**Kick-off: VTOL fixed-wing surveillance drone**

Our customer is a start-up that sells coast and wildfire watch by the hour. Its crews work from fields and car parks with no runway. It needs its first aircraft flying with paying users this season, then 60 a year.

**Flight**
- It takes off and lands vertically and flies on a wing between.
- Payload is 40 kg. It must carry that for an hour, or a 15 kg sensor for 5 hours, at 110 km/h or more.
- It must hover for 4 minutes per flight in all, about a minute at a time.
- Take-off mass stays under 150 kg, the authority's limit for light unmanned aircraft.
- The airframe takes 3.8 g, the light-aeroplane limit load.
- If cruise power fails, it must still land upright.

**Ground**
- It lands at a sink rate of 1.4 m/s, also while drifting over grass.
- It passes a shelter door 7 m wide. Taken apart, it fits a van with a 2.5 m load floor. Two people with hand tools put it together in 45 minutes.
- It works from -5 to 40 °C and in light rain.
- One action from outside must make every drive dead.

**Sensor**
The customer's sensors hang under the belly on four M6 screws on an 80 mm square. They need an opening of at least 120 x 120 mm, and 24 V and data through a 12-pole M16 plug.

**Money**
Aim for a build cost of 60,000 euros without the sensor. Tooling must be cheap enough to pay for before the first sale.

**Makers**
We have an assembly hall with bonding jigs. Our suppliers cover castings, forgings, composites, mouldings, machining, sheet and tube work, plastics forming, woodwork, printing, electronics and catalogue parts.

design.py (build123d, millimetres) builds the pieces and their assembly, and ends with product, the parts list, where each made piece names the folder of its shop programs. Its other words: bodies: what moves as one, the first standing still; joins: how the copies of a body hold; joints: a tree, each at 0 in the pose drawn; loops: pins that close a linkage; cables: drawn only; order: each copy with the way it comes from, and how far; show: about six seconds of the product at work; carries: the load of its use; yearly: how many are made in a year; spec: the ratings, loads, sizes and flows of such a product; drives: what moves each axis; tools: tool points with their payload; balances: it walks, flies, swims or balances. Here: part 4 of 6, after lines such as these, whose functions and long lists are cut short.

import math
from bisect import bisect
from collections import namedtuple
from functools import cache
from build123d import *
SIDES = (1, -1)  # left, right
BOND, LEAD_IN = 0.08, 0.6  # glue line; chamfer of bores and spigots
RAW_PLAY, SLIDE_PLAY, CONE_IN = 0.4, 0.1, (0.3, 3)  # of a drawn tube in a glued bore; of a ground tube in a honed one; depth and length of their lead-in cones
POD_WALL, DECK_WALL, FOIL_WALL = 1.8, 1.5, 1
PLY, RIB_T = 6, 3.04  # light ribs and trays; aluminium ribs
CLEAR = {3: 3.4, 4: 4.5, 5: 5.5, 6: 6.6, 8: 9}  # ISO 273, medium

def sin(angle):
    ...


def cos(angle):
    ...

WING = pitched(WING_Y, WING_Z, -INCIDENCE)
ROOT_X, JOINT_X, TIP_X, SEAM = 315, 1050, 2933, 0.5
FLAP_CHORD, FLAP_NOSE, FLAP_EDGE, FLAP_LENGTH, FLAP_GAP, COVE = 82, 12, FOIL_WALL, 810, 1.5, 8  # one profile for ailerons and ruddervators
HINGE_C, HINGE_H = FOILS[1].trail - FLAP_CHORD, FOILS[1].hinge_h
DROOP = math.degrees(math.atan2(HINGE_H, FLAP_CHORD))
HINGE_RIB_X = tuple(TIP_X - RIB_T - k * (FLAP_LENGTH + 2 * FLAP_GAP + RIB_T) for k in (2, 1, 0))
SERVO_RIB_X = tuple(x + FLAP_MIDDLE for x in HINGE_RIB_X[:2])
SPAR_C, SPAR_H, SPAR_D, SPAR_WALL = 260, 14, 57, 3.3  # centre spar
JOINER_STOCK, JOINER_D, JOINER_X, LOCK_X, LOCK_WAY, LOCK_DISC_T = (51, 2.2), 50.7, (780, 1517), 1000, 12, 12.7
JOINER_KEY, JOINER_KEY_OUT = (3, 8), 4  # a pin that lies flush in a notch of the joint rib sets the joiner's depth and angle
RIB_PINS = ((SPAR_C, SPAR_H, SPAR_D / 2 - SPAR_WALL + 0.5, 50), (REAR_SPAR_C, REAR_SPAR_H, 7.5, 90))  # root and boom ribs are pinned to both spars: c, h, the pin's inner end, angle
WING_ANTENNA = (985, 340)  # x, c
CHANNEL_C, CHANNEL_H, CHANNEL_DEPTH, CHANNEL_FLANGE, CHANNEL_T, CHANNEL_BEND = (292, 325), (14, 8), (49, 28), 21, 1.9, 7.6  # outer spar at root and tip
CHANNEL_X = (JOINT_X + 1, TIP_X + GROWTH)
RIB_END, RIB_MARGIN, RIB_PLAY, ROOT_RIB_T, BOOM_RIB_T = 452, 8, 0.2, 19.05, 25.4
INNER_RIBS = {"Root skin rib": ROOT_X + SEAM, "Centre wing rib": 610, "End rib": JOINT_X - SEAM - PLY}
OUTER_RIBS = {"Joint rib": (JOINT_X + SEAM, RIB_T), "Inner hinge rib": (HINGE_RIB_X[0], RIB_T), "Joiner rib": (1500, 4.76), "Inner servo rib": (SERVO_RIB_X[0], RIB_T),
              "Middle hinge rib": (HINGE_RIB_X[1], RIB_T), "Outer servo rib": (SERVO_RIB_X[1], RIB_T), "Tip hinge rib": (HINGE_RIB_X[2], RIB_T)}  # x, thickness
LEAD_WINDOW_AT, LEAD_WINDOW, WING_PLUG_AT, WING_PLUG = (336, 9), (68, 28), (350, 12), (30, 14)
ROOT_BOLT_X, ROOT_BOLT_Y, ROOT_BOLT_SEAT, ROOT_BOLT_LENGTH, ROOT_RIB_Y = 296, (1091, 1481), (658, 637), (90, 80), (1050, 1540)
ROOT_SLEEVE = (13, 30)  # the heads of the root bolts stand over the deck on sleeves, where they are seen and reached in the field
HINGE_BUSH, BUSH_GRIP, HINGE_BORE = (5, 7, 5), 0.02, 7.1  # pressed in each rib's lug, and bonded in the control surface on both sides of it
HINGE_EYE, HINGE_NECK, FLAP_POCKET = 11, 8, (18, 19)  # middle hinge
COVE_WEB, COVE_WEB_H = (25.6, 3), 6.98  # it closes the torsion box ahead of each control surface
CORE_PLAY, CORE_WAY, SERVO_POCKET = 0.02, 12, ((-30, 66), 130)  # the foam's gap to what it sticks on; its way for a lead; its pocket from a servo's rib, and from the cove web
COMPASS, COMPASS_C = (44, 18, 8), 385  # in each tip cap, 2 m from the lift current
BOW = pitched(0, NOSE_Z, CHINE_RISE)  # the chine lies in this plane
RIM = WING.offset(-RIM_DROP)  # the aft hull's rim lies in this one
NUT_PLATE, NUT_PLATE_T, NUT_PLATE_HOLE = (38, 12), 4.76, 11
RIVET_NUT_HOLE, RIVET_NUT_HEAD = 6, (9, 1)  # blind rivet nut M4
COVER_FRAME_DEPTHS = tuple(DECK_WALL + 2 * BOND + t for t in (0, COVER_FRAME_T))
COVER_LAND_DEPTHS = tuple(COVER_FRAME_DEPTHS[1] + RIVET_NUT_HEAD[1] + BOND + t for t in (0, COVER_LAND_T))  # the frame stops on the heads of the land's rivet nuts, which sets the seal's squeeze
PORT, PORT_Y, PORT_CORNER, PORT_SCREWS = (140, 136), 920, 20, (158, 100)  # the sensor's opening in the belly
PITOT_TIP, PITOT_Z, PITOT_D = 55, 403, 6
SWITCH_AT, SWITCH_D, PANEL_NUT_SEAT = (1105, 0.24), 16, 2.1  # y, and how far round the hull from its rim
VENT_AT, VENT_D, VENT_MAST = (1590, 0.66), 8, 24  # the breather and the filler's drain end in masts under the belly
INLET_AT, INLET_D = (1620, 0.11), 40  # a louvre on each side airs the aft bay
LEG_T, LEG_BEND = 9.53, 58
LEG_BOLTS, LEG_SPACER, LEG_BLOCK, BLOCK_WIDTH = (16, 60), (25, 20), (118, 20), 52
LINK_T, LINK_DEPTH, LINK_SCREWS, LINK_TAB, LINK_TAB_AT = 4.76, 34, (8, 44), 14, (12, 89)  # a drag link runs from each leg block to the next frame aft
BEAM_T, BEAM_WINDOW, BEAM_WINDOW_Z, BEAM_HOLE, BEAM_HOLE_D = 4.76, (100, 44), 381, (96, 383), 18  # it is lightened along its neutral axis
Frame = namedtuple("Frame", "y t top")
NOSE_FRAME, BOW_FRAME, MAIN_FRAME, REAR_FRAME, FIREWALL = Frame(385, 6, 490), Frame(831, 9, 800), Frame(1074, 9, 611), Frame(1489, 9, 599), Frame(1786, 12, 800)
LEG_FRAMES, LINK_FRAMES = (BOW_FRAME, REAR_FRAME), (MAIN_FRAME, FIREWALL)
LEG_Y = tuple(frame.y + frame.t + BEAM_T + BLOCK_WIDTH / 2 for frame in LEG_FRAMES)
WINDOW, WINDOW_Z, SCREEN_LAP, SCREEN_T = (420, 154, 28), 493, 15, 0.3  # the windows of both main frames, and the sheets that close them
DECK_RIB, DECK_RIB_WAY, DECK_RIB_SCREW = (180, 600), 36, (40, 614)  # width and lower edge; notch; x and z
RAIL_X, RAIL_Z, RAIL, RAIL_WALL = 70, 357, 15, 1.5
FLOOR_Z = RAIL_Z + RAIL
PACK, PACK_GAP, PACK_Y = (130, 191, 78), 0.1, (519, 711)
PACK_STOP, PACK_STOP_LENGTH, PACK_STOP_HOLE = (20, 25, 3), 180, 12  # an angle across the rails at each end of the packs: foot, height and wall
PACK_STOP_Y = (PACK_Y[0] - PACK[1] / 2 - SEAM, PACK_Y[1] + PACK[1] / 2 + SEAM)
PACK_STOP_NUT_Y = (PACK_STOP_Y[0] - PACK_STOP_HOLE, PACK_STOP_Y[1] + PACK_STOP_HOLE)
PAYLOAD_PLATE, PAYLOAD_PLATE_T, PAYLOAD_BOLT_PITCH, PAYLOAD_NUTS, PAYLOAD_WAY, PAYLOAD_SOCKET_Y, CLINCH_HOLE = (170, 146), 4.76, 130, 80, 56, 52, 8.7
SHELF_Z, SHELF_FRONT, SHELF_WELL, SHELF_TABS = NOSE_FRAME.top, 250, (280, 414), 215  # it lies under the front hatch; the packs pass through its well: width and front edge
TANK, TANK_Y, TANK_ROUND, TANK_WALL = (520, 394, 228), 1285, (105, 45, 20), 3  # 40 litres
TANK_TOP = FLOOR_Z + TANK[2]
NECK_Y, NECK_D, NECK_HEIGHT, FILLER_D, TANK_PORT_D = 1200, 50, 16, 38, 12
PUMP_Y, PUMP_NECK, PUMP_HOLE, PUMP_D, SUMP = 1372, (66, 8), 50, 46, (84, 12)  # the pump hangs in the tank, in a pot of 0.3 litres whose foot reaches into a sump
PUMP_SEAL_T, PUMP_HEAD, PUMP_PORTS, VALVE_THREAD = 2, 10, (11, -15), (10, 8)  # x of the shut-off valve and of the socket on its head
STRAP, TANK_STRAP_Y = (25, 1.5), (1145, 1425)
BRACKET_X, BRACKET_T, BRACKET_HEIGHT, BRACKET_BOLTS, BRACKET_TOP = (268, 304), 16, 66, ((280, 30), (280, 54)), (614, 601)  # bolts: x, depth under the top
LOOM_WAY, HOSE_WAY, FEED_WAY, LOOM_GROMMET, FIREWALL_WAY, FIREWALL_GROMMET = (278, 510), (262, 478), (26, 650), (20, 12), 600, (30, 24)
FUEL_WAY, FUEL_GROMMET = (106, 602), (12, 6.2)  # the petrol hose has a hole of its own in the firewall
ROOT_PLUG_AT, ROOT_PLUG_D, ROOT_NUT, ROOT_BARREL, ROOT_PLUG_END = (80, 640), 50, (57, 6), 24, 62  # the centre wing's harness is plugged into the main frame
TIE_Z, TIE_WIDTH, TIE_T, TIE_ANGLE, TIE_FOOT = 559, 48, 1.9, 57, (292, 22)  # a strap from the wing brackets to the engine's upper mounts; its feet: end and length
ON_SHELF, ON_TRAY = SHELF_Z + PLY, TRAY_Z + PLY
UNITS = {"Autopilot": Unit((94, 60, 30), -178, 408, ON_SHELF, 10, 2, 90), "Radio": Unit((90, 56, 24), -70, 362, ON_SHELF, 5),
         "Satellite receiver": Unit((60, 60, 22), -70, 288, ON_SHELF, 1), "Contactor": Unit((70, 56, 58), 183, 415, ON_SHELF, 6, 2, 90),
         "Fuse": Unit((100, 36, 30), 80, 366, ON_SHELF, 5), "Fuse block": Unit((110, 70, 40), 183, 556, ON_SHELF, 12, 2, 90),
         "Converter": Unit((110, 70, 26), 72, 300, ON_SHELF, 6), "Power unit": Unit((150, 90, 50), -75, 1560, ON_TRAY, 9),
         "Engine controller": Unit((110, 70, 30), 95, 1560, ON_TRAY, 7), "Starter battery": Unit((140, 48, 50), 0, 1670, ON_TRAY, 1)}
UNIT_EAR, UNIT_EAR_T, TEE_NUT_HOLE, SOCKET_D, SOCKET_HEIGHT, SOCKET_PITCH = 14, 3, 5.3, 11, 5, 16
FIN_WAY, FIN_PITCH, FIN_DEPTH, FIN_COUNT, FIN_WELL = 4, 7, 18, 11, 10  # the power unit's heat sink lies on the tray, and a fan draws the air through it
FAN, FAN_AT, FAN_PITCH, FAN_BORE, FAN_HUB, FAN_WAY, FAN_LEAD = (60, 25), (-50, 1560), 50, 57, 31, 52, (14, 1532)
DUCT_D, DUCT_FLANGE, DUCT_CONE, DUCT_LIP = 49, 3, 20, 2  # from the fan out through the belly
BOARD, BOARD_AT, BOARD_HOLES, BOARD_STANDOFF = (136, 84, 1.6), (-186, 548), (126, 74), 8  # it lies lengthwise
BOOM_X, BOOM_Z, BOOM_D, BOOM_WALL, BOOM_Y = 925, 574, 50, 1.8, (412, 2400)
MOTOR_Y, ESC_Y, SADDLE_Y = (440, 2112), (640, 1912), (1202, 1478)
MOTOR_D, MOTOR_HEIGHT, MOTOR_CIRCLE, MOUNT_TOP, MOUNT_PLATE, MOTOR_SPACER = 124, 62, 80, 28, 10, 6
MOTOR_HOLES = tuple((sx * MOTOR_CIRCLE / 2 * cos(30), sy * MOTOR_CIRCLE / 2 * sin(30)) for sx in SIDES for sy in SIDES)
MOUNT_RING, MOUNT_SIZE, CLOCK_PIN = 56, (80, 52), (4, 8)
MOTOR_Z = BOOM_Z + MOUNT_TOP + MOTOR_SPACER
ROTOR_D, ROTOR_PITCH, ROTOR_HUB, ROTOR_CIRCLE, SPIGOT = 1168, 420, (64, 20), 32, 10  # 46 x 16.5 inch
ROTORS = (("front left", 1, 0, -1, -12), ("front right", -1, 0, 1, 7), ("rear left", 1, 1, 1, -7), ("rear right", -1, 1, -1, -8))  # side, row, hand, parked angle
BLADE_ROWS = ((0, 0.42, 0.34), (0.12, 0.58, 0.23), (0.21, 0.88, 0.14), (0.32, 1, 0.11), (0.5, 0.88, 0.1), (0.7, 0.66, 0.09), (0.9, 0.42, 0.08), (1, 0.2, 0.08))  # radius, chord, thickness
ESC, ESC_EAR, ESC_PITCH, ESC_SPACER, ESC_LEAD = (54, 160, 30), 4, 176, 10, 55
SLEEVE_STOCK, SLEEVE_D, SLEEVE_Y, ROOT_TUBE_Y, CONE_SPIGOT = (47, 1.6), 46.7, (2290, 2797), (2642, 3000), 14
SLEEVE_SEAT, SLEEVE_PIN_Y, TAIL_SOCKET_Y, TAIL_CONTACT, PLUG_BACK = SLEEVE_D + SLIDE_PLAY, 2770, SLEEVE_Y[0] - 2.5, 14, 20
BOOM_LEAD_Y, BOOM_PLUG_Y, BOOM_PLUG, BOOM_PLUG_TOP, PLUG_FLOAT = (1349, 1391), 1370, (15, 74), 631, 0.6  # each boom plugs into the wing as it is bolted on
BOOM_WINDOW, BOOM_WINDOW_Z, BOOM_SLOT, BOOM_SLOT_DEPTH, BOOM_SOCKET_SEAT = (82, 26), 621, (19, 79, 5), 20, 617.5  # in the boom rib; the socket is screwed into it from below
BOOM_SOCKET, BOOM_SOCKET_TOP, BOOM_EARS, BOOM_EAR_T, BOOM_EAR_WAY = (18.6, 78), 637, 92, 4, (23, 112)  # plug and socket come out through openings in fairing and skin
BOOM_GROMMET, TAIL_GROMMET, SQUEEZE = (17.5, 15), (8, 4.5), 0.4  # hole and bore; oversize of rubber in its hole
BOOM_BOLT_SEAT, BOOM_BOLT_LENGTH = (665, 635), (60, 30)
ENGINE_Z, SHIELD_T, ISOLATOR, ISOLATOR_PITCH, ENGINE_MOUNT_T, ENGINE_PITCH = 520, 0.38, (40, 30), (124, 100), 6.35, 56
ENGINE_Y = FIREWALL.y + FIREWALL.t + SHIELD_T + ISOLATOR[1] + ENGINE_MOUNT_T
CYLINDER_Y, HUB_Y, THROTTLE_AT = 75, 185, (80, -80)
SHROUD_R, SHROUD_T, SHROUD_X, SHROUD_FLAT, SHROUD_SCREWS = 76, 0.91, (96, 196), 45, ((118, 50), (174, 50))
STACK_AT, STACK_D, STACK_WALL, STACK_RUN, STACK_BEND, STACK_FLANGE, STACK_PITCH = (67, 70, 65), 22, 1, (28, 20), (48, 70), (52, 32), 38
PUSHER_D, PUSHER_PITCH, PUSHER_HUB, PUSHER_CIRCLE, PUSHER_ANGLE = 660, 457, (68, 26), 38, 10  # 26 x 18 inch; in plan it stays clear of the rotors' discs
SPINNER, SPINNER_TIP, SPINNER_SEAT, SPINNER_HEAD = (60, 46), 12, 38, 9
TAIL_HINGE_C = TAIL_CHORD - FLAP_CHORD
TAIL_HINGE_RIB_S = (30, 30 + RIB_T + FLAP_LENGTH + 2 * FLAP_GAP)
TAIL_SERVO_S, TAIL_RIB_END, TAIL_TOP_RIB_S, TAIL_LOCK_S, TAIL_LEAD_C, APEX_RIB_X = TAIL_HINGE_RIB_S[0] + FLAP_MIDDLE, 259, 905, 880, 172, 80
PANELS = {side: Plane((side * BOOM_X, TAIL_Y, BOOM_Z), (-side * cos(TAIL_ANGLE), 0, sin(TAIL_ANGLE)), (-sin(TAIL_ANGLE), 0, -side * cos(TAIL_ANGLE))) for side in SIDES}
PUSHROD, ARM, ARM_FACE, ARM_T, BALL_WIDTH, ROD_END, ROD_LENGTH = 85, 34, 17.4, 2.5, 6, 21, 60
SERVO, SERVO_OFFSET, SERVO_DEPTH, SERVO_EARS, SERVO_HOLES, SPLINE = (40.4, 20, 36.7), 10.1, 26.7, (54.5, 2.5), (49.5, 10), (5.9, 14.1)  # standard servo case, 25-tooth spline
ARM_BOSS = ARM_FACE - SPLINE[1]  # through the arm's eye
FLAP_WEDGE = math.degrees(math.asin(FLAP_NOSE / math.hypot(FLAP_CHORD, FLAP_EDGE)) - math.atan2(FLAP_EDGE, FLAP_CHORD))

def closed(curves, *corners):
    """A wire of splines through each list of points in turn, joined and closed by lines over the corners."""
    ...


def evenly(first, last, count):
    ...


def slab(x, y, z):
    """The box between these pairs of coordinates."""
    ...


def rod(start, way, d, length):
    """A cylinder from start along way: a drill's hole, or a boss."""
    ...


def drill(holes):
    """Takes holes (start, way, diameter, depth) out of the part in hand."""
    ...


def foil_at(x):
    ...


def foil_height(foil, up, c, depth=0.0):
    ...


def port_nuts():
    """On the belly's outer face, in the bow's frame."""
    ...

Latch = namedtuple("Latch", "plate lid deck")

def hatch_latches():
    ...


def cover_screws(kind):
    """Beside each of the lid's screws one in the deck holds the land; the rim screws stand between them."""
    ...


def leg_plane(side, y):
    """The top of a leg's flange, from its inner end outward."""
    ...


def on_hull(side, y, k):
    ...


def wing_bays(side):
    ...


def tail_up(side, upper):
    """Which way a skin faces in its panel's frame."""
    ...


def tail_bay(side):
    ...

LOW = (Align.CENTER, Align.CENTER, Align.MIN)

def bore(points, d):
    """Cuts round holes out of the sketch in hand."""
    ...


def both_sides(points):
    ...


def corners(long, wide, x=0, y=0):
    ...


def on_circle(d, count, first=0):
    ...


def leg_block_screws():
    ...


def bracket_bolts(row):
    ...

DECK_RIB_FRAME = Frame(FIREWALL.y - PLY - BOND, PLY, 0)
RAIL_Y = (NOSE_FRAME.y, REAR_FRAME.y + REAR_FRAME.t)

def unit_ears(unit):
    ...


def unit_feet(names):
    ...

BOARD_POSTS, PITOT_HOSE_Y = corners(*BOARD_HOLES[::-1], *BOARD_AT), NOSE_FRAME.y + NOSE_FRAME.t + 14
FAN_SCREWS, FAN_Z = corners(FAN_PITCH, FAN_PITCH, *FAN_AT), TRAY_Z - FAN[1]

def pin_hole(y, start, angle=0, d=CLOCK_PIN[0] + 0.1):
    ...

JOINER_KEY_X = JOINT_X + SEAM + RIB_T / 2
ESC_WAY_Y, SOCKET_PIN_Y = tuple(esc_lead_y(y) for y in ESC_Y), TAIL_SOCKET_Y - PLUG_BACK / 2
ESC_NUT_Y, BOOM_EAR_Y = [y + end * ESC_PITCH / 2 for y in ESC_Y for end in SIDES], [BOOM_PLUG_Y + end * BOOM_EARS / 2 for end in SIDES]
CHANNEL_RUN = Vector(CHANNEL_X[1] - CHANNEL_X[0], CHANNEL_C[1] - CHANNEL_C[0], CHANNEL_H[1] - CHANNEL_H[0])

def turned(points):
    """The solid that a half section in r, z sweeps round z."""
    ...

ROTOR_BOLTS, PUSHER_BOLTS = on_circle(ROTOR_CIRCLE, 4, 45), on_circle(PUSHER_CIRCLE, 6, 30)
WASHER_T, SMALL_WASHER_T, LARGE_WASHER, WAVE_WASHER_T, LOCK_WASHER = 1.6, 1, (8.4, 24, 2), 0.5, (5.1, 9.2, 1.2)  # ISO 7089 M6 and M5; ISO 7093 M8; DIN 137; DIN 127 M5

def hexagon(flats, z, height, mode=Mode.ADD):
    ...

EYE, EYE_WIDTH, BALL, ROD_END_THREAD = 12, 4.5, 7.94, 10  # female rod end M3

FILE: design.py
@cache
def make_rod_end():
    with BuildPart() as body:
        Cylinder(EYE / 2, EYE_WIDTH, rotation=(90, 0, 0))
        fillet(body.edges().filter_by(GeomType.CIRCLE), EYE_WIDTH * 0.15)
        with Locations((0, 0, -ROD_END)):
            Cylinder(6.5 / 2, ROD_END - BALL / 4 - EYE / 4, align=LOW)
        hexagon(7, -ROD_END, 3)
        drill([((0, 0, -ROD_END), (0, 0, 1), 3, ROD_END_THREAD)])
        with Locations(*((0, side * EYE_WIDTH / 2, 0) for side in SIDES)):
            Cylinder(BALL * 0.35 + EYE * 0.15, EYE_WIDTH * 0.1, rotation=(90, 0, 0), mode=Mode.SUBTRACT)
        Sphere(BALL / 2 + 0.03, rotation=(90, 0, 0), mode=Mode.SUBTRACT)
    return body.part


@cache
def make_rod_end_ball():
    with BuildPart() as ball:
        Sphere(BALL / 2)
        Box(BALL, BALL_WIDTH, BALL, mode=Mode.INTERSECT)
        Cylinder(1.5, BALL_WIDTH, rotation=(90, 0, 0), mode=Mode.SUBTRACT)
    return ball.part


@cache
def make_standoff():
    with BuildPart() as standoff:
        Cylinder(0.59 * 5.5, BOARD_STANDOFF, align=LOW)
        chamfer(standoff.edges().filter_by(GeomType.CIRCLE), 0.08 * 5.5)
        with BuildSketch():
            RegularPolygon(5.5 / 2, 6, major_radius=False, rotation=30)
        extrude(amount=BOARD_STANDOFF, mode=Mode.INTERSECT)
        Cylinder(1.5, BOARD_STANDOFF, align=LOW, mode=Mode.SUBTRACT)
    return standoff.part


# ---------------------------------------------------------------- Bought units

@cache
def make_servo_case():
    with BuildPart() as case:
        with BuildSketch(Plane.XY.offset(-SERVO_DEPTH)), Locations((-SERVO_OFFSET, 0)):
            RectangleRounded(*SERVO[:2], 1.5)
        extrude(amount=SERVO[2])
        with BuildSketch():
            with Locations((-SERVO_OFFSET, 0)):
                RectangleRounded(SERVO_EARS[0], SERVO[1] - 2, 1.5)
            bore(corners(*SERVO_HOLES, -SERVO_OFFSET), CLEAR[3])
        extrude(amount=SERVO_EARS[1])
        add(rod((0, 0, 10), (0, 0, 1), 13, 1.6))
        drill([((0, 0, 3), (0, 0, 1), SPLINE[0] + 0.1, 9)])
    return case.part


@cache
def make_servo_output():
    with BuildPart() as output:
        add(rod((0, 0, 3.05), (0, 0, 1), SPLINE[0], SPLINE[1] - 3.05))
        drill([((0, 0, SPLINE[1]), (0, 0, -1), 3, 7)])
    return output.part


@cache
def lever():
    """An arm along x with a raised eye, as a servo or the throttle has it."""
    with BuildPart() as arm:
        with BuildSketch(Plane.XY.offset(SPLINE[1])):
            with Locations((ARM / 2, 0)):
                SlotCenterToCenter(ARM, 8)
            Circle(5.5)
        extrude(amount=ARM_T)
        add(rod((ARM, 0, SPLINE[1]), (0, 0, 1), 5.4, ARM_BOSS))
        drill([((ARM, 0, SPLINE[1]), (0, 0, 1), 3.1, ARM_BOSS)])
    return arm.part


@cache
def make_servo_arm():
    plate = lever()
    with BuildPart() as arm:
        add(plate)
        add(rod((0, 0, SPLINE[1]), (0, 0, -1), 11, 2.2))
        drill([((0, 0, SPLINE[1]), (0, 0, -1), SPLINE[0], 3), ((0, 0, SPLINE[1]), (0, 0, 1), 3.2, ARM_T)])
    return arm.part


@cache
def make_motor_stator():
    body = turned([(10, 0), (54, 0), (57, 3), (57, 9), (56, 9), (56, 46), (30, 46), (30, 9), (16, 9), (16, 46), (10, 46)])
    with BuildPart() as stator:
        add(body)
        drill([((x, y, 0), (0, 0, 1), 5, 11) for x, y in MOTOR_HOLES])
        drill([((0.4 * x, 0.4 * y, 6.5), (x, y, 0), 7, 40) for x, y in on_circle(114, 6)])  # outlets of the cooling air
    return stator.part


@cache
def make_motor_bell():
    r, top = MOTOR_D / 2, MOTOR_HEIGHT
    body = turned([(0, 3), (9.95, 3), (9.95, 46.1), (26, 46.1), (26, 49), (57, 49), (57, 10), (r, 10), (r, 50), (r - 4, 54), (28, top - 3), (26, top),
                   (SPIGOT / 2, top), (SPIGOT / 2, top + 22), (SPIGOT / 2 - 1, top + 23), (0, top + 23)])
    with BuildPart() as bell:
        add(body)
        drill([((x, y, top), (0, 0, -1), 5, 14) for x, y in ROTOR_BOLTS])
        with BuildSketch(Plane.XY.offset(top)), PolarLocations(43, 10):
            SlotOverall(20, 11)
        extrude(amount=-14, mode=Mode.SUBTRACT)
    return bell.part


def propeller(d, pitch, chord, hub, bolts, hand):
    """Two blades along x; hand is 1 if it pulls toward +z as it turns counter-clockwise."""
    sections = []
    for share, wide, thick in BLADE_ROWS:
        r, long = max(share * d / 2, hub[0] / 2 - 9), wide * chord
        twist = min(math.atan2(pitch, 2 * math.pi * r), r / 240, 0.45)
        points = []
        for k in range(13):
            u = (k / 6 - 1) ** 2
            v = math.copysign(5 * thick * (0.297 * math.sqrt(u) - 0.126 * u - 0.352 * u ** 2 + 0.284 * u ** 3 - 0.09 * u ** 4), 6 - k) + 0.12 * u * (1 - u)
            p = complex(0.42 - u, v - 0.03) * long * complex(math.cos(twist), math.sin(twist))
            points.append((r, hand * p.real, hub[1] / 2 + p.imag))
        sections.append(closed([points]))
    blade = Solid.make_loft(sections)
    with BuildPart() as whole:
        Cylinder(hub[0] / 2, hub[1], align=LOW)
        add([blade, blade.rotate(Axis.Z, 180)])
        drill([((0, 0, -5), (0, 0, 1), SPIGOT + 0.05, hub[1] + 10), *(((x, y, -5), (0, 0, 1), 5.2, hub[1] + 10) for x, y in bolts)])
    return whole.part


@cache
def make_rotor(hand):
    return propeller(ROTOR_D, ROTOR_PITCH, 92, ROTOR_HUB, ROTOR_BOLTS, hand)


@cache
def make_pusher():
    return propeller(PUSHER_D, PUSHER_PITCH, 62, PUSHER_HUB, PUSHER_BOLTS, -1)


@cache
def make_controller():
    with BuildPart() as case:
        with BuildSketch():
            RectangleRounded(*ESC[:2], 14)
        extrude(amount=ESC[2])
        fillet(case.faces().sort_by(Axis.Z)[-1].edges(), 6)
        with Locations((0, 0, ESC[2])), GridLocations(6, 0, 7, 1):
            Box(3, ESC[1], 16, mode=Mode.SUBTRACT)
        with BuildSketch():
            SlotCenterToCenter(ESC_PITCH, 14, rotation=90)
            bore([(0, side * ESC_PITCH / 2) for side in SIDES], CLEAR[4])
        extrude(amount=ESC_EAR)
    return case.part


ENGINE_FEET = corners(ENGINE_PITCH, ENGINE_PITCH)
STACK_SCREWS = both_sides([(STACK_AT[0] + side * STACK_PITCH / 2, STACK_AT[1]) for side in SIDES])
SHROUD_POSTS = [(x, y, up) for x, y in both_sides(SHROUD_SCREWS) for up in SIDES]
ENGINE_PORTS, ENGINE_PORT_Z = (34, 74, 108), 62  # harness, injector and generator, along the top of the crankcase
ENGINE_THREADS = [*(((x, 0, z), (0, 1, 0), 6, 12) for x, z in ENGINE_FEET), *(((x, y, STACK_AT[2]), (0, 0, -1), 5, 11) for x, y in STACK_SCREWS),
                  *(((x, y, up * SHROUD_R), (0, 0, -up), 4, 9) for x, y, up in SHROUD_POSTS)]


@cache
def make_engine():
    fins = [point for x in range(100, 182, 9) for point in ((33, x), (66, x), (66, x + 2.5), (33, x + 2.5))]
    barrel = turned([(0, 30), (40, 30), (40, 62), (33, 66), *fins, (33, 190), (22, 198), (10, 198), (10, 222), (0, 222)])
    crankcase = turned([(0, 0), (50, 0), (50, 12), (42, 16), (54, 36), (54, 112), (40, 126), (40, 136), (76, 136), (76, 158), (12.55, 158), (12.55, 112), (0, 112)])
    intake = turned([(0, 45), (32, 45), (32, 62), (21, 66), (21, 122), (38, 122), (38, 128), (30, 160), (0, 160)])
    with BuildPart() as engine:
        add(crankcase.moved(Rot(-90, 0, 0)))
        add([barrel.moved(Pos(0, CYLINDER_Y, 0) * Rot(0, side * 90, 0)) for side in SIDES])
        add(intake.moved(Pos(0, THROTTLE_AT[0], 0) * Rot(180, 0, 0)))
        add([slab((side * 40, side * 94), (STACK_AT[1] - 17, STACK_AT[1] + 17), (20, STACK_AT[2])) for side in SIDES])
        add([rod((x, y, 0), (0, 0, up), 12, SHROUD_R) for x, y, up in SHROUD_POSTS])
        add([rod((0, y, 40), (0, 0, 1), 16, ENGINE_PORT_Z - 40) for y in ENGINE_PORTS])
        add(rod((0, 30, THROTTLE_AT[1]), (0, 1, 0), 13, THROTTLE_AT[0] - 30))
        drill([*ENGINE_THREADS, ((0, 30, THROTTLE_AT[1]), (0, 1, 0), 6.1, 66), *(((side * STACK_AT[0], *STACK_AT[1:]), (0, 0, -1), STACK_D - 2 * STACK_WALL, 30) for side in SIDES)])
    return engine.part


CRANK_THREADS = [*(((x, y, HUB_Y), (0, 0, -1), 5, 14) for x, y in PUSHER_BOLTS), ((0, 0, HUB_Y + PUSHER_HUB[1]), (0, 0, -1), 5, 12)]


@cache
def make_crank():
    """The crankshaft's nose, with the generator's bell and the propeller hub."""
    end = HUB_Y + PUSHER_HUB[1]
    body = turned([(0, 113), (12.5, 113), (12.5, 158.1), (30, 158.1), (30, 161), (78, 161), (78, 132), (85, 132), (85, 162), (81, 166), (34, 168), (30, 172), (30, HUB_Y),
                   (SPIGOT / 2, HUB_Y), (SPIGOT / 2, end), (0, end)])
    with BuildPart() as crank:
        add(body)
        drill([*CRANK_THREADS, *(((x, y, 159), (0, 0, 1), 24, 12) for x, y in on_circle(116, 8))])
    return crank.part


@cache
def make_throttle_shaft():
    plate = lever()
    with BuildPart() as shaft:
        add(plate)
        add(rod((0, 0, SPLINE[1]), (0, 0, 1), 6, 95.9 - SPLINE[1]))
    return shaft.part


def socket_xy(unit, k):
    in_row = unit.sockets // unit.rows
    return (k % in_row - (in_row - 1) / 2) * SOCKET_PITCH, (k // in_row - (unit.rows - 1) / 2) * 1.5 * SOCKET_PITCH


FAN_ON_UNIT = (FAN_AT[0] - UNITS["Power unit"].x, FAN_AT[1] - UNITS["Power unit"].y)
FAN_THREADS = [((x, y, 0), (0, 0, 1), 4, 9) for x, y in corners(FAN_PITCH, FAN_PITCH, *FAN_ON_UNIT)]

@cache
def make_unit(name):
    """A cased unit with two ears, and keyed sockets on its lid"""
    unit = UNITS[name]
    with BuildPart() as case:
        with BuildSketch():
            RectangleRounded(*unit.size[:2], 6)
        extrude(amount=unit.size[2])
        chamfer(case.faces().sort_by(Axis.Z)[-1].edges(), 2)
        add([rod((*socket_xy(unit, k), unit.size[2]), (0, 0, 1), SOCKET_D, SOCKET_HEIGHT) for k in range(unit.sockets)])
        if name == "Power unit":
            with GridLocations(0, FIN_PITCH, 1, FIN_COUNT):
                Box(unit.size[0], FIN_WAY, FIN_DEPTH, align=LOW, mode=Mode.SUBTRACT)
            add([rod(start, way, 9, FIN_DEPTH) for start, way, *_ in FAN_THREADS])
        with BuildSketch():
            SlotCenterToCenter(unit.size[0] + UNIT_EAR, UNIT_EAR)
            bore(unit_ears(unit), CLEAR[4])
        extrude(amount=UNIT_EAR_T)
        if name == "Power unit":
            drill([*FAN_THREADS, ((*FAN_ON_UNIT, 0), (0, 0, 1), FAN_WAY, FIN_WELL)])
    return case.part


@cache
def make_fan_frame():
    """The air leaves past the struts, on z = 0"""
    with BuildPart() as frame:
        with BuildSketch():
            RectangleRounded(FAN[0], FAN[0], 4)
            bore([(0, 0)], FAN_BORE)
            bore(corners(FAN_PITCH, FAN_PITCH), 4.3)
        extrude(amount=FAN[1])
        with BuildSketch():
            Circle(FAN_HUB / 2)
            with PolarLocations(FAN_BORE / 3, 3, 30):
                Rectangle(FAN_BORE / 3 + 1, 3.8)
        extrude(amount=3)
    return frame.part


@cache
def make_fan_rotor():
    """Its blades are drawn flat"""
    low, high = 3.1, FAN[1] - 1
    with BuildPart() as rotor:
        add(rod((0, 0, low), (0, 0, 1), FAN_HUB, high - low))
        with PolarLocations(FAN_BORE / 3, 7), Locations(Location((0, 0, (low + high) / 2), (50, 0, 0))):
            Box(FAN_BORE / 3, 19, 1)
        Cylinder(FAN_BORE / 2 - 0.8, FAN[1], align=LOW, mode=Mode.INTERSECT)
    return rotor.part


@cache
def make_louvre():
    """Its slats fall outward, toward -x, and shed the rain"""
    r, deep = INLET_D / 2 - BOND, 7
    ring = turned([(r - 1.2, -deep), (r, -deep), (r, 0), (r + 2, 0), (r + 1.5, 1), (r - 1.2, 1)])
    with BuildPart() as louvre:
        with Locations(*(Location((x, 0, -3), (0, 45, 0)) for x in evenly(-14, 14, 4))):
            Box(9, INLET_D, 1)
        Cylinder(r - 0.6, 2 * deep, mode=Mode.INTERSECT)
        add(ring)
    return louvre.part


PACK_POLES = ((-30, 62), (30, 62))  # plus, minus


@cache
def make_pack():
    with BuildPart() as pack:
        Box(*PACK, align=LOW)
        fillet(pack.edges().filter_by(Axis.Z), 6)
        add([rod((x, y, PACK[2]), (0, 0, 1), 14, 10) for x, y in PACK_POLES])
    return pack.part


def strap(section):
    with BuildPart() as loop:
        with BuildSketch(Plane.XZ):
            add(offset(section, STRAP[1], mode=Mode.PRIVATE))
            add(offset(section, 0.03, mode=Mode.PRIVATE), mode=Mode.SUBTRACT)
        extrude(amount=STRAP[0] / 2, both=True)
    return loop.part


@cache
def make_battery_strap():
    half = [(RAIL_X + RAIL / 2, -RAIL), (PACK[0] + PACK_GAP / 2, 0), (PACK[0] + PACK_GAP / 2, PLY + PACK[2])]
    return strap(Face(Wire.make_polygon(half + [(-x, z) for x, z in half[::-1]])))


@cache
def make_tank_strap():
    r, foot = TANK_ROUND[0], complex(RAIL_X + RAIL / 2, -RAIL)
    centre = complex(TANK[0] / 2 - r, r)
    out = foot - centre
    touch = centre + out * r / abs(out) ** 2 * complex(r, math.sqrt(abs(out) ** 2 - r * r))
    top, high = TANK_ROUND[1], TANK[2]
    with BuildSketch() as section:
        with BuildLine():
            Polyline((0, -RAIL), (foot.real, foot.imag), (touch.real, touch.imag))
            RadiusArc((touch.real, touch.imag), (TANK[0] / 2, r), -r)
            FilletPolyline((TANK[0] / 2, r), (TANK[0] / 2, high), (0, high), radius=top)
            mirror(about=Plane.YZ)
        make_face()
    return strap(section.sketch.clean())


def beaded(r, grip):
    """The side of a rubber plug from its tip up, with a bead that springs out behind a wall."""
    return [(r - 0.4, -grip - 1.6), (r + 0.4, -grip - 0.4), (r + 0.4, -grip), (r, -grip), (r, 0)]


@cache
def make_grommet(hole, way, grip=4.3):
    r = (hole + SQUEEZE) / 2
    return turned([(way / 2, -grip - 1.6), *beaded(r, grip), (r + 1.2, 0), (r + 1.2, 1), (way / 2, 1)])


BARB, BUNG_SQUEEZE = 14, 1


@cache
def make_fuel_cap():
    """A rubber plug that its folding lever swells in the neck"""
    with BuildPart() as cap:
        r = (FILLER_D + BUNG_SQUEEZE) / 2
        add(turned([(0, -14), (r - 3, -14), *beaded(r, TANK_WALL + 0.3), (NECK_D / 2, 0), (NECK_D / 2, 1.5), (NECK_D / 2 - 1.5, 3), (0, 3)]))
        add(slab((-6, 6), (-8, NECK_D / 2), (3, 5)))
    return cap.part


SCUPPER, SCUPPER_FLOOR, SPOUT = (80, 30, 2), 3, 54  # across, high and wall; its floor over the tank's top; the reach of its spout


@cache
def make_scupper():
    """A cup round the filler neck, which leads what is spilt to a drain hose"""
    (d, high, wall), r = SCUPPER, (NECK_D - 3 * SQUEEZE) / 2
    cup = turned([(r, SCUPPER_FLOOR - 1), (d / 2, SCUPPER_FLOOR - 1), (d / 2, high), (d / 2 - wall, high), (d / 2 - wall, SCUPPER_FLOOR + 1), (r + wall, SCUPPER_FLOOR + 1), (r + wall, 12), (r, 12)])
    with BuildPart() as scupper:
        add(cup)
        add(rod((-SPOUT, 0, 2 * SCUPPER_FLOOR), (1, 0, 0), 7, SPOUT - d / 2 + wall / 2))
        drill([((-SPOUT, 0, 2 * SCUPPER_FLOOR + 0.2), (1, 0, 0), 4, SPOUT - d / 2 + 2 * wall)])
    return scupper.part


@cache
def make_breather():
    """A rubber bung with a barb"""
    return turned([(1.5, -8), (2.5, -8), (2.5, -7), *beaded((TANK_PORT_D + BUNG_SQUEEZE) / 2, TANK_WALL + 0.3), (9, 0), (9, 2), (3, 2), (3, BARB), (1.5, BARB)])


@cache
def make_pump_seal():
    r, inside = (PUMP_HOLE + SQUEEZE) / 2, (PUMP_D - SQUEEZE) / 2
    return turned([(inside, -TANK_WALL - 1.9), *beaded(r, TANK_WALL + 0.3), (PUMP_NECK[0] / 2 - 2, 0), (PUMP_NECK[0] / 2 - 2, PUMP_SEAL_T), (inside, PUMP_SEAL_T)])


PUMP_OUTLET = ((PUMP_PORTS[0], 0, PUMP_HEAD), (0, 0, -1), *VALVE_THREAD)


@cache
def make_fuel_pump():
    """A jet pump keeps its pot full, which feeds the engine for two minutes at full power and ten in a descent while the sump is dry.
    A bead under the seal holds it in the neck"""
    r, foot, head = PUMP_D / 2, TANK_WALL + 2 - SUMP[1] - TANK[2] - PUMP_NECK[1] - PUMP_SEAL_T, PUMP_NECK[0] / 2 - 2
    bead = -PUMP_SEAL_T - TANK_WALL - 2
    body = turned([(0, foot), (r - 3, foot), (r - 1, foot + 2), (r - 1, bead - 4), (r + 0.3, bead - 1), (r + 0.3, bead), (r, bead), (r, 0), (head, 0), (head, 3), (r + 1, 4), (r + 1, PUMP_HEAD), (0, PUMP_HEAD)])
    with BuildPart() as pump:
        add(body)
        add(rod((PUMP_PORTS[1], 0, PUMP_HEAD), (0, 0, 1), SOCKET_D, SOCKET_HEIGHT))
        drill([(*PUMP_OUTLET[:3], VALVE_THREAD[1] + 1)])
    return pump.part


VALVE_D, VALVE_HEIGHT, VALVE_BARB, VALVE_BARB_D = 22, 38, 24, 3


@cache
def make_fuel_valve():
    """It is shut unless the pump runs, so that nothing siphons through the hose"""
    (d, long), barb = VALVE_THREAD, FEED_WAY[1] - TANK_TOP - PUMP_NECK[1] - PUMP_SEAL_T - PUMP_HEAD
    with BuildPart() as valve:
        hexagon(17, 0, 6)
        add([rod((0, 0, 0), (0, 0, -1), d, long), rod((0, 0, 6), (0, 0, 1), VALVE_D, VALVE_HEIGHT - 6), rod((0, 0, barb), (0, 1, 0), VALVE_BARB_D, VALVE_BARB)])
        drill([((0, 0, -long), (0, 0, 1), 3, long + barb + 2), ((0, 0, barb), (0, 1, 0), 2, VALVE_BARB)])
    return valve.part


VENT_SHANK = 8


@cache
def make_vent():
    return turned([(1.5, -16), (3, -16), (3, -VENT_SHANK), (VENT_D / 2, -VENT_SHANK), (VENT_D / 2, 0), (7, 0), (7, 2), (4, 3), (3, VENT_MAST), (1.5, VENT_MAST)])


@cache
def make_pitot():
    long = NOSE_FRAME.y + NOSE_FRAME.t - PITOT_TIP
    return turned([(1, 0), (1.6, 0), (PITOT_D / 2, 6), (PITOT_D / 2, long), (1, long)])


SWITCH_TRAVEL, SWITCH_DEPTH = 2.5, 24


@cache
def make_switch_case():
    return turned([(0, -SWITCH_DEPTH), (7, -SWITCH_DEPTH), (7, -10), (SWITCH_D / 2, -10), (SWITCH_D / 2, 0), (10, 0), (10, 1.2), (9, 2), (5.55, 2), (5.55, -3),
                   (6.55, -3), (6.55, -5 - SWITCH_TRAVEL), (0, -5 - SWITCH_TRAVEL)])


@cache
def make_switch_button():
    return turned([(0, -5), (6.5, -5), (6.5, -3), (5.5, -3), (5.5, 4), (4.5, 5), (0, 5)])


@cache
def make_antenna():
    return turned([(0, -8), (3.15, -8), (3.15, 0), (6, 0), (6, 3), (4, 14), (2.5, 18), (2, 72), (0, 73)])


def wing_connector(rib, back):
    """It is keyed by its shell, and its flange lies behind a rib that is so thick"""
    add(slab((-19, 19), (-11, 11), (-rib - 2, -rib)))
    with BuildSketch() as shell:
        RectangleRounded(*WING_PLUG, 2)
    add(Solid.extrude(shell.face(), (0, 0, -back)))


# The contacts of the wing, boom and tail connectors float in their shells, which keep clear of each other by more than the joints' play
WING_CONTACTS = (24, 9)


@cache
def make_wing_socket():
    with BuildPart() as socket:
        wing_connector(PLY, PLUG_BACK)
        with BuildSketch():
            Rectangle(*(size + 3 * PLUG_FLOAT for size in WING_CONTACTS))
        extrude(amount=-5, mode=Mode.SUBTRACT)
        chamfer(socket.faces().sort_by(Axis.Z)[-1].inner_wires()[0].edges(), LEAD_IN)
    return socket.part


@cache
def make_wing_plug():
    with BuildPart() as plug:
        wing_connector(RIB_T, PLUG_BACK)
        with BuildSketch():
            Rectangle(*WING_CONTACTS)
        extrude(amount=5.5)
        chamfer(plug.faces().sort_by(Axis.Z)[-1].edges(), 1)
    return plug.part


@cache
def make_tail_socket():
    """Its contacts are rings, so that the plug fits at any angle"""
    r, way = SLEEVE_D / 2, TAIL_CONTACT / 2 + PLUG_FLOAT
    body = turned([(0, -PLUG_BACK), (r, -PLUG_BACK), (r, 0), (way + 1, 0), (way, -1), (way, -8), (0, -8)])
    with BuildPart() as socket:
        add(body)
        drill([pin_hole(SOCKET_PIN_Y - TAIL_SOCKET_Y, BOOM_D / 2)])
    return socket.part


@cache
def make_tail_plug():
    r, nose = (SLEEVE_STOCK[0] - RAW_PLAY) / 2 - SLEEVE_STOCK[1], TAIL_CONTACT / 2
    return turned([(0, -PLUG_BACK), (r, -PLUG_BACK), (r, 0), (r + 1, 0), (r + 1, 2), (nose, 2), (nose, 9), (nose - 1, 10), (0, 10)])


BOOM_PLUG_FOOT = (BOOM_D / 2 - 4, 8)  # over the boom's axis, and high


def boom_ears(z, d, depth):
    return [((0, y - BOOM_PLUG_Y, z), (0, 0, 1), d, depth) for y in BOOM_EAR_Y]


@cache
def make_boom_plug():
    """Its foot is screwed on the boom, with a spigot in each lead hole. The power contacts stand in a row, two over each spigot, and the small ones between the pairs"""
    low, high = BOOM_PLUG_FOOT
    with BuildPart() as plug:
        with BuildSketch(Plane.XY.offset(low)):
            SlotCenterToCenter(BOOM_EARS - 6, BOOM_PLUG[0] + 5, rotation=90)
        extrude(amount=high)
        drill([((0, -BOOM_EARS, 0), (0, 1, 0), BOOM_D + 2 * BOND, 2 * BOOM_EARS), *boom_ears(low, CLEAR[4], high),
               *boom_ears(low, RIVET_NUT_HEAD[0] + 0.5, BOOM_D / 2 + RIVET_NUT_HEAD[1] - low)])
        add([rod((0, y - BOOM_PLUG_Y, low), (0, 0, 1), BOOM_GROMMET[0] - RIB_PLAY, high) for y in BOOM_LEAD_Y])
        with BuildSketch(Plane.XY.offset(low + high)):
            RectangleRounded(*BOOM_PLUG, 4.5)
        extrude(amount=BOOM_PLUG_TOP - BOOM_Z - low - high)
        chamfer(plug.faces().sort_by(Axis.Z)[-1].edges(), 1.5)
    return plug.part


@cache
def make_boom_socket():
    """Its ears lie on z = 0, under the boom rib"""
    with BuildPart() as socket:
        with BuildSketch():
            RectangleRounded(*BOOM_SOCKET, BOOM_SLOT[2])
        extrude(amount=BOOM_SOCKET_TOP - BOOM_SOCKET_SEAT)
        with BuildSketch():
            RectangleRounded(BOOM_SOCKET[0], BOOM_EARS + 10, BOOM_SLOT[2])
        extrude(amount=-BOOM_EAR_T)
        with BuildSketch(Plane.XY.offset(-BOOM_EAR_T)):
            RectangleRounded(*(size + 2 * PLUG_FLOAT for size in BOOM_PLUG), 5)
        extrude(amount=BOOM_PLUG_TOP - BOOM_SOCKET_SEAT + BOOM_EAR_T + SEAM, mode=Mode.SUBTRACT)
        chamfer(socket.faces().sort_by(Axis.Z)[0].inner_wires()[0].edges(), LEAD_IN)
        drill(boom_ears(-BOOM_EAR_T, CLEAR[3], BOOM_EAR_T))
    return socket.part


@cache
def make_root_socket():
    r = ROOT_PLUG_D / 2
    return turned([(0, -PLUG_BACK), (r - 1, -PLUG_BACK), (r - 1, -3), (r + 4, -3), (r + 4, 0), (r, 0), (r, ROOT_BARREL), (r - 2.4, ROOT_BARREL), (r - 3, ROOT_BARREL - LEAD_IN), (r - 3, 10), (0, 10)])


@cache
def make_root_plug():
    """Its keyed insert is drawn in one with its coupling ring"""
    r = ROOT_PLUG_D / 2
    return turned([(0, 11), (r - 3.1, 11), (r - 3.1, ROOT_BARREL), (r, ROOT_BARREL), (r, ROOT_BARREL - 8), (r + 3, ROOT_BARREL - 8), (r + 3, ROOT_BARREL + 8), (r - 1, ROOT_BARREL + 12),
                   (r - 1, ROOT_PLUG_END), (0, ROOT_PLUG_END)])


@cache
def make_payload_socket():
    return turned([(0, -PLUG_BACK), (7, -PLUG_BACK), (7, -10), (SWITCH_D / 2, -10), (SWITCH_D / 2, 0), (10, 0), (10, 2), (7, 2), (7, 9), (5, 9), (5, 1), (0, 1)])


@cache
def make_compass():
    with BuildPart() as case:
        with BuildSketch():
            RectangleRounded(*COMPASS[:2], 4)
        extrude(amount=COMPASS[2])
    return case.part


# ---------------------------------------------------------------- Where the copies stand; left before right, front before rear

UP, DOWN, AFT, AHEAD = (0, 0, 1), (0, 0, -1), (0, 1, 0), (0, -1, 0)


def at(origin, z=UP, x=None):
    return (Plane(origin, x, z) if x else Plane(origin, z_dir=z)).location


def across(frame):
    """A plate across the pod."""
    return at((0, frame.y + frame.t, 0), AHEAD, (1, 0, 0))


def rib_at(side, x, t, panel=WING):
    return panel.location * Plane.YZ.offset(x if side > 0 else -x - t).location


def spanwise(side, x, c, h):
    return WING.location * at((side * x, c, h), (side, 0, 0), (0, side, 0))


def on_boom(side, y=0, x=0, z=0, way=UP):
    return at((side * BOOM_X + x, y, BOOM_Z + z), way, (0, 1, 0) if way[0] else (1, 0, 0))


def up_panel(side, s, c):
    """z runs up a tail panel, y toward its upper skin."""
    return PANELS[side].location * at((s, c, 0), (1, 0, 0), (0, tail_up(side, True), 0))


def outer_spar_at(side):
    run = Vector(side * CHANNEL_RUN.X, CHANNEL_RUN.Y, CHANNEL_RUN.Z)
    return WING.location * at((side * CHANNEL_X[0], CHANNEL_C[0], CHANNEL_H[0]), run.cross(Vector(AFT)), run)


def antenna_at(side):
    x, c = WING_ANTENNA
    h, ahead = (foil_height(foil_at(x), -1, c - k) for k in (0, 1))
    return WING.location * at((side * x, c, h - 0.03), (0, h - ahead, -1))


# A link's frame lies on the hinge, in the face of the servo's rib; hand says to which side of it the servo stands
Link = namedtuple("Link", "name at hand reach")
NAMES = {1: "left", -1: "right"}
LINKS = [*(Link(f"{NAMES[side]} {row} aileron", WING.location * Pos(side * (x + RIB_T), HINGE_C, HINGE_H) * Rot(-DROOP, 0, 0), side, 20)
           for side in SIDES for row, x in zip(("inner", "outer"), SERVO_RIB_X)),
         *(Link(f"{NAMES[side]} ruddervator", PANELS[side].location * Pos(TAIL_SERVO_S + RIB_T, TAIL_HINGE_C, 0) * Rot(0, 90 + 90 * side, 0), -side, 25) for side in SIDES),
         Link("throttle", at((0, ENGINE_Y, ENGINE_Z + THROTTLE_AT[1]), UP, AFT), 1, 40)]
FLAPS, BALL_U = LINKS[:6], ARM_FACE + BALL_WIDTH / 2


def on_link(link, u, y, z, way=1, x=DOWN):
    """z along the hinge, away from the rib if way is 1."""
    return link.at * at((link.hand * u, y, z), (way * link.hand, 0, 0), x)


def on_rod(link, y, way):
    return link.at * at((link.hand * BALL_U, y, -ARM), way, UP)


def servo_at(link):
    return on_link(link, 0, -PUSHROD, 0, x=AFT)


BAYS = [*(WING.location * bay.location for side in SIDES for bay in wing_bays(side)), *(PANELS[side].location * tail_bay(side).location for side in SIDES)]
COVES = [*((WING, side * (x + RIB_T / 2), RIB_END, COVE_WEB_H) for side in SIDES for x in SERVO_RIB_X), *((PANELS[side], TAIL_SERVO_S + RIB_T / 2, TAIL_RIB_END, 0) for side in SIDES)]


LIFT = [Pos(side * BOOM_X, MOTOR_Y[row], MOTOR_Z) for side in SIDES for row in (0, 1)]
SPIN = sorted(ROTORS, key=lambda rotor: (-rotor[1], rotor[2]))
HUBS = [place * Rot(0, 0, rotor[4]) for place, rotor in zip(LIFT, SPIN)]
ENGINE = Pos(0, ENGINE_Y, ENGINE_Z)
CRANK = ENGINE * at((0, 0, 0), AFT, (cos(PUSHER_ANGLE), 0, sin(PUSHER_ANGLE)))
PUSHER_TOP = HUB_Y + PUSHER_HUB[1]
LEGS = [leg_plane(side, y).location for y in LEG_Y for side in SIDES]
BRACKET_FACES, BRACKET_GRIPS = ((MAIN_FRAME.y, -1), (REAR_FRAME.y + REAR_FRAME.t + TIE_T, 1)), (MAIN_FRAME.t + BRACKET_T, TIE_T + REAR_FRAME.t + BRACKET_T)
BRACKET_WASHERS = [at((x, y, z), (0, way, 0)) for row, (y, way) in enumerate(BRACKET_FACES) for x, z in bracket_bolts(row)]
BLOCK_WASHERS = [at((x, frame.y, z), AHEAD) for frame in LEG_FRAMES for x, z in leg_block_screws()]
ISOLATORS = [at((x, FIREWALL.y, z), AFT) for x, z in corners(*ISOLATOR_PITCH, 0, ENGINE_Z)]
LATCHES = [Latch(*(BOW.location * plane.location for plane in latch)) for latch in hatch_latches()]
COVER_SCREWS = {kind: [RIM.location * plane.offset(BOND).location for plane in cover_screws(kind)] for kind in ("lid", "rim", "deck")}
PAYLOAD_BOLTS, PAYLOAD_Z = corners(2 * RAIL_X, PAYLOAD_BOLT_PITCH, 0, PORT_Y), FLOOR_Z + RIVET_NUT_HEAD[1]
PAYLOAD_SOCKET = at((0, PORT_Y + PAYLOAD_SOCKET_Y, PAYLOAD_Z), DOWN)
BELLY_NUTS = [BOW.location * plane.location for plane in port_nuts()]
UNIT_FEET = [Pos(x, y, unit.z) for name, unit in UNITS.items() for x, y in unit_feet([name])]
BOARD_Z = ON_SHELF + BOARD_STANDOFF
BOARD_PLACE = Pos(*BOARD_AT, BOARD_Z) * Rot(0, 0, 90)
ROOT_PLUGS = [at((x, MAIN_FRAME.y, z), AFT) for x, z in both_sides([ROOT_PLUG_AT])]
PACKS = [Pos(side * (PACK[0] + PACK_GAP) / 2, y, FLOOR_Z + PLY) for side in SIDES for y in PACK_Y]
SWITCH = on_hull(1, *SWITCH_AT).location
ESC_Z, ESC_FEET = BOOM_D / 2 + RIVET_NUT_HEAD[1] + ESC_SPACER, [(side, y) for side in SIDES for y in ESC_NUT_Y]
STACKS = [ENGINE * Pos(side * STACK_AT[0], *STACK_AT[1:]) for side in SIDES]
STACK_WASHERS = [ENGINE * Pos(x, y, STACK_AT[2] + RIB_T) for x, y in sorted(STACK_SCREWS, reverse=True)]
HANDS = {hand: [k for k, link in enumerate(FLAPS) if link.hand == hand] for hand in SIDES}
SURFACES = [link.at * Plane.YZ.offset(-link.hand * RIB_T / 2).location for link in FLAPS]
HORNS = [link.at * Rot(FLAP_WEDGE, 0, 0) * Pos(link.hand * ARM_FACE, 0, -FLAP_NOSE - BOND) for link in FLAPS]
WING_LUGS, TAIL_LUGS = sorted(HINGE_RIB_X + SERVO_RIB_X), (TAIL_HINGE_RIB_S[0], TAIL_SERVO_S, TAIL_HINGE_RIB_S[1])
SURFACE_BUSHES = (FLAP_LENGTH / 2 - HINGE_BUSH[2] / 2, FLAP_POCKET[0] / 2 + HINGE_BUSH[2] / 2)  # from its middle: in its ends, and beside the pocket
PUMP, FAN_PLACE = Pos(0, PUMP_Y, TANK_TOP + PUMP_NECK[1] + PUMP_SEAL_T), Pos(*FAN_AT, FAN_Z)
VALVE = PUMP * Pos(PUMP_OUTLET[0])
VENTS = [on_hull(side, *VENT_AT).location for side in SIDES]
PACK_STOP_NUTS = [Pos(side * RAIL_X, y, FLOOR_Z) for side in SIDES for y in PACK_STOP_NUT_Y]
WING_LOCKS = [WING.location * at((side * LOCK_X, SPAR_C, SPAR_H - SPAR_D / 2), DOWN) for side in SIDES]

AT = {
    "Rail": [Pos(side * RAIL_X, RAIL_Y[0], RAIL_Z + RAIL / 2) for side in SIDES],
    "Wing bracket": [Pos(0, y, top) * Rot(0, 0, 90 - 90 * side) * across(Frame(0, BRACKET_T / 2, 0)) for y, top in zip(ROOT_BOLT_Y, BRACKET_TOP) for side in SIDES],
    "Bracket washer": BRACKET_WASHERS,
    "Bracket bolt": [place * Pos(0, 0, WASHER_T) for place in BRACKET_WASHERS],
    "Bracket nut": [place * at((0, 0, -BRACKET_GRIPS[k // 4]), DOWN) for k, place in enumerate(BRACKET_WASHERS)],
    "Fire screen": [at((0, y, WINDOW_Z), AHEAD, (1, 0, 0)) for y in (MAIN_FRAME.y + MAIN_FRAME.t + SCREEN_T, REAR_FRAME.y)],
    "Loom grommet": [*(at((x, MAIN_FRAME.y, z), AHEAD) for x, z in both_sides([LOOM_WAY])), *(at((x, REAR_FRAME.y + REAR_FRAME.t, z), AFT) for x, z in both_sides([LOOM_WAY, HOSE_WAY, FEED_WAY]))],
    "Root socket": ROOT_PLUGS, "Root plug": ROOT_PLUGS,
    "Root nut": [place * Pos(0, 0, MAIN_FRAME.t) for place in ROOT_PLUGS],
    "Deck nut": [at((x, DECK_RIB_FRAME.y, z), AHEAD) for x, z in both_sides([DECK_RIB_SCREW])],
    "Deck rib screw": [at((x, FIREWALL.y + FIREWALL.t + SHIELD_T, z), AFT) for x, z in both_sides([DECK_RIB_SCREW])],
    "Leg block": [at(leg_plane(side, y - BLOCK_WIDTH / 2).from_local_coords((0, 0, LEG_SPACER[1] + LEG_BLOCK[1] * (side < 0))), leg_plane(side, y).z_dir * side, leg_plane(side, y).x_dir)
                  for y in LEG_Y for side in SIDES],
    **{f"{end} drag link": [at(leg_plane(side, y - BLOCK_WIDTH / 2).from_local_coords((-LINK_T * (side > 0), 0, LEG_SPACER[1])), leg_plane(side, y).x_dir * side, AFT) for side in SIDES]
       for end, y in zip(("Front", "Rear"), LEG_Y)},
    "Link screw": [place * at((-LINK_T, y - BLOCK_WIDTH / 2, LEG_SPACER[1] + LEG_BLOCK[1] / 2), (-1, 0, 0)) for place in LEGS for y in LINK_SCREWS],
    "Leg beam": [across(Frame(frame.y + frame.t, BEAM_T, 0)) for frame in LEG_FRAMES],
    "Block sleeve": [place * Pos(0, 0, -BOW_FRAME.t) for place in BLOCK_WASHERS],
    "Block washer": BLOCK_WASHERS,
    "Block screw": [place * Pos(0, 0, WASHER_T) for place in BLOCK_WASHERS],
    "Leg": [place * Pos(0, 0, -LEG_T) for place in LEGS],
    **{name: [place * Pos(x, 0, 0) for place in LEGS] for name, x in zip(("Leg spacer", "Outer leg spacer"), LEG_BOLTS)},
    "Leg bolt": [place * at((x, 0, -LEG_T), DOWN) for place in LEGS for x in LEG_BOLTS],
    "Payload bolt": [at((x, y, PAYLOAD_Z + PAYLOAD_PLATE_T)) for x, y in PAYLOAD_BOLTS],
    "Payload nut": [at((x, y, FLOOR_Z)) for x, y in PAYLOAD_BOLTS],

    "Sensor nut": [Pos(x, y, PAYLOAD_Z + PAYLOAD_PLATE_T) for x, y in corners(PAYLOAD_NUTS, PAYLOAD_NUTS, 0, PORT_Y)],
    "Socket nut": [PAYLOAD_SOCKET * at((0, 0, -PAYLOAD_PLATE_T), DOWN)],
    "Belly nut": BELLY_NUTS,
    "Belly screw": [place * Pos(0, 0, RIVET_NUT_HEAD[1] + DECK_WALL + BOND) for place in BELLY_NUTS],
    "Fuel vent": VENTS,
    "Vent nut": [place * at((0, 0, -PANEL_NUT_SEAT), DOWN) for place in VENTS],
    "Louvre": [on_hull(side, *INLET_AT).location for side in SIDES],
    "Fan screw": [at((x, y, FAN_Z - DUCT_FLANGE), DOWN) for x, y in FAN_SCREWS],
    "Tee nut": [place * at((0, 0, -PLY), DOWN) for place in UNIT_FEET],
    "Unit screw": [place * Pos(0, 0, UNIT_EAR_T) for place in UNIT_FEET],
    "Board standoff": [Pos(x, y, SHELF_Z + PLY) for x, y in BOARD_POSTS],
    "Standoff screw": [at((x, y, SHELF_Z), DOWN) for x, y in BOARD_POSTS],
    "Board screw": [Pos(x, y, BOARD_Z + BOARD[2]) for x, y in BOARD_POSTS],
    "Lift battery": PACKS,
    "Battery strap": [Pos(0, y, FLOOR_Z) for y in PACK_Y],
    "Battery stop": [Pos(0, y, PAYLOAD_Z) * Rot(0, 0, turn) for y, turn in zip(PACK_STOP_Y, (180, 0))],
    "Battery stop nut": PACK_STOP_NUTS,
    "Battery stop screw": [place * Pos(0, 0, RIVET_NUT_HEAD[1] + PACK_STOP[2]) for place in PACK_STOP_NUTS],
    "Tank strap": [Pos(0, y, FLOOR_Z) for y in TANK_STRAP_Y],
    "Nut plate": [latch.plate * Pos(0, 0, -NUT_PLATE_T) for latch in LATCHES],
    "Lid screw": [latch.lid for latch in LATCHES] + COVER_SCREWS["lid"],
    "Deck screw": [latch.deck for latch in LATCHES] + COVER_SCREWS["deck"],
    "Rim screw": COVER_SCREWS["rim"],
    "Land nut": [place * Pos(0, 0, -COVER_LAND_DEPTHS[0] - BOND + CORE_PLAY) for places in COVER_SCREWS.values() for place in places],
    "Land spacer": [place * Pos(0, 0, -COVER_FRAME_DEPTHS[1] - BOND) for place in COVER_SCREWS["deck"]],
    "Switch nut": [SWITCH * at((0, 0, -PANEL_NUT_SEAT), DOWN)],

    "Isolator": [place * Pos(0, 0, FIREWALL.t + SHIELD_T) for place in ISOLATORS],
    "Firewall washer": [place * Rot(180, 0, 0) for place in ISOLATORS[1::2]],  # the upper screws bear on the engine tie
    "Firewall screw": [place * at((0, 0, -t), DOWN) for place, t in zip(ISOLATORS, 2 * (TIE_T, LARGE_WASHER[2]))],
    "Firewall grommet": [at((0, FIREWALL.y + FIREWALL.t + SHIELD_T, FIREWALL_WAY), AFT)],
    "Hose grommet": [at((FUEL_WAY[0], FIREWALL.y + FIREWALL.t + SHIELD_T, FUEL_WAY[1]), AFT)],
    "Isolator washer": [place * Pos(0, 0, ENGINE_Y - FIREWALL.y) for place in ISOLATORS],
    "Isolator screw, thread lock": [place * Pos(0, 0, ENGINE_Y + WAVE_WASHER_T - FIREWALL.y) for place in ISOLATORS],
    "Engine screw": [ENGINE * at((x, -ENGINE_MOUNT_T, z), AHEAD) for x, z in ENGINE_FEET],
    "Shroud": [ENGINE * at((side * sum(SHROUD_X) / 2, CYLINDER_Y - SHROUD_FLAT, side * (SHROUD_R + SHROUD_T)), (0, 0, -side), AFT) for side in SIDES],
    "Shroud screw, thread lock": [ENGINE * at((x, y, up * (SHROUD_R + SHROUD_T)), (0, 0, up)) for x, y, up in SHROUD_POSTS],
    "Exhaust stack": STACKS, "Stack flange": STACKS,
    "Stack washer": STACK_WASHERS,
    "Stack screw": [place * Pos(0, 0, LOCK_WASHER[2]) for place in STACK_WASHERS],
    "Pusher bolt": [CRANK * Pos(x, y, PUSHER_TOP + RIB_T) for x, y in PUSHER_BOLTS],
    "Spinner screw": [CRANK * Pos(0, 0, PUSHER_TOP + RIB_T + SPINNER_SEAT)],

    "Root rib": [Plane.YZ.offset(side * ROOT_BOLT_X - ROOT_RIB_T / 2).location for side in SIDES],
    "Boom rib": [Plane.YZ.offset(side * BOOM_X - BOOM_RIB_T / 2).location for side in SIDES],
    **{name: [rib_at(side, x, PLY) for side in SIDES] for name, x in INNER_RIBS.items()},
    **{name + shim: [rib_at(side, x, t) for side in SIDES] for name, (x, t) in OUTER_RIBS.items() for shim in ("", " shim")},
    "Rib pin": [WING.location * at((side * x, c + r * cos(angle), h + r * sin(angle)), (0, cos(angle), sin(angle))) for side in SIDES for x in (ROOT_BOLT_X, BOOM_X) for c, h, r, angle in RIB_PINS],
    "Root sleeve": [Pos(side * ROOT_BOLT_X, y, z) for side in SIDES for y, z in zip(ROOT_BOLT_Y, ROOT_BOLT_SEAT)],
    **{f"{end} wing bolt": [Pos(side * ROOT_BOLT_X, y, z + ROOT_SLEEVE[1]) for side in SIDES] for end, y, z in zip(("Front", "Rear"), ROOT_BOLT_Y, ROOT_BOLT_SEAT)},
    **{f"{end} boom bolt": [Pos(side * BOOM_X, y, z) for side in SIDES] for end, y, z in zip(("Front", "Rear"), SADDLE_Y, BOOM_BOLT_SEAT)},
    "Wing socket": [spanwise(side, JOINT_X - SEAM, *WING_PLUG_AT) for side in SIDES],
    "Wing plug": [spanwise(side, JOINT_X + SEAM, *WING_PLUG_AT) * Rot(0, 180, 0) for side in SIDES],
    "Antenna": [antenna_at(side) for side in SIDES],
    "Boom socket": [Pos(side * BOOM_X, BOOM_PLUG_Y, BOOM_SOCKET_SEAT) for side in SIDES],
    "Boom socket screw": [at((side * BOOM_X, y, BOOM_SOCKET_SEAT - BOOM_EAR_T), DOWN) for side in SIDES for y in BOOM_EAR_Y],
    "Compass": [WING.location * at((side * (TIP_X + COMPASS[1] / 2), COMPASS_C, CHANNEL_H[1] - COMPASS[2] / 2), UP, AFT) for side in SIDES],
    "Outer spar": [outer_spar_at(side) for side in SIDES],
    "Wing joiner": [spanwise(side, JOINER_X[0], SPAR_C, SPAR_H) for side in SIDES],
    "Lock disc": [spanwise(side, LOCK_X - LOCK_DISC_T / 2, SPAR_C, SPAR_H) for side in SIDES],
    "Disc pin": [spanwise(side, LOCK_X, SPAR_C, SPAR_H) * at((JOINER_D / 2 - RIB_PLAY - CLOCK_PIN[1], 0, 0), (1, 0, 0)) for side in SIDES],
    "Joiner key": [WING.location * at((side * JOINER_KEY_X, SPAR_C - JOINER_D / 2 - JOINER_KEY_OUT + JOINER_KEY[1], SPAR_H), AHEAD) for side in SIDES],
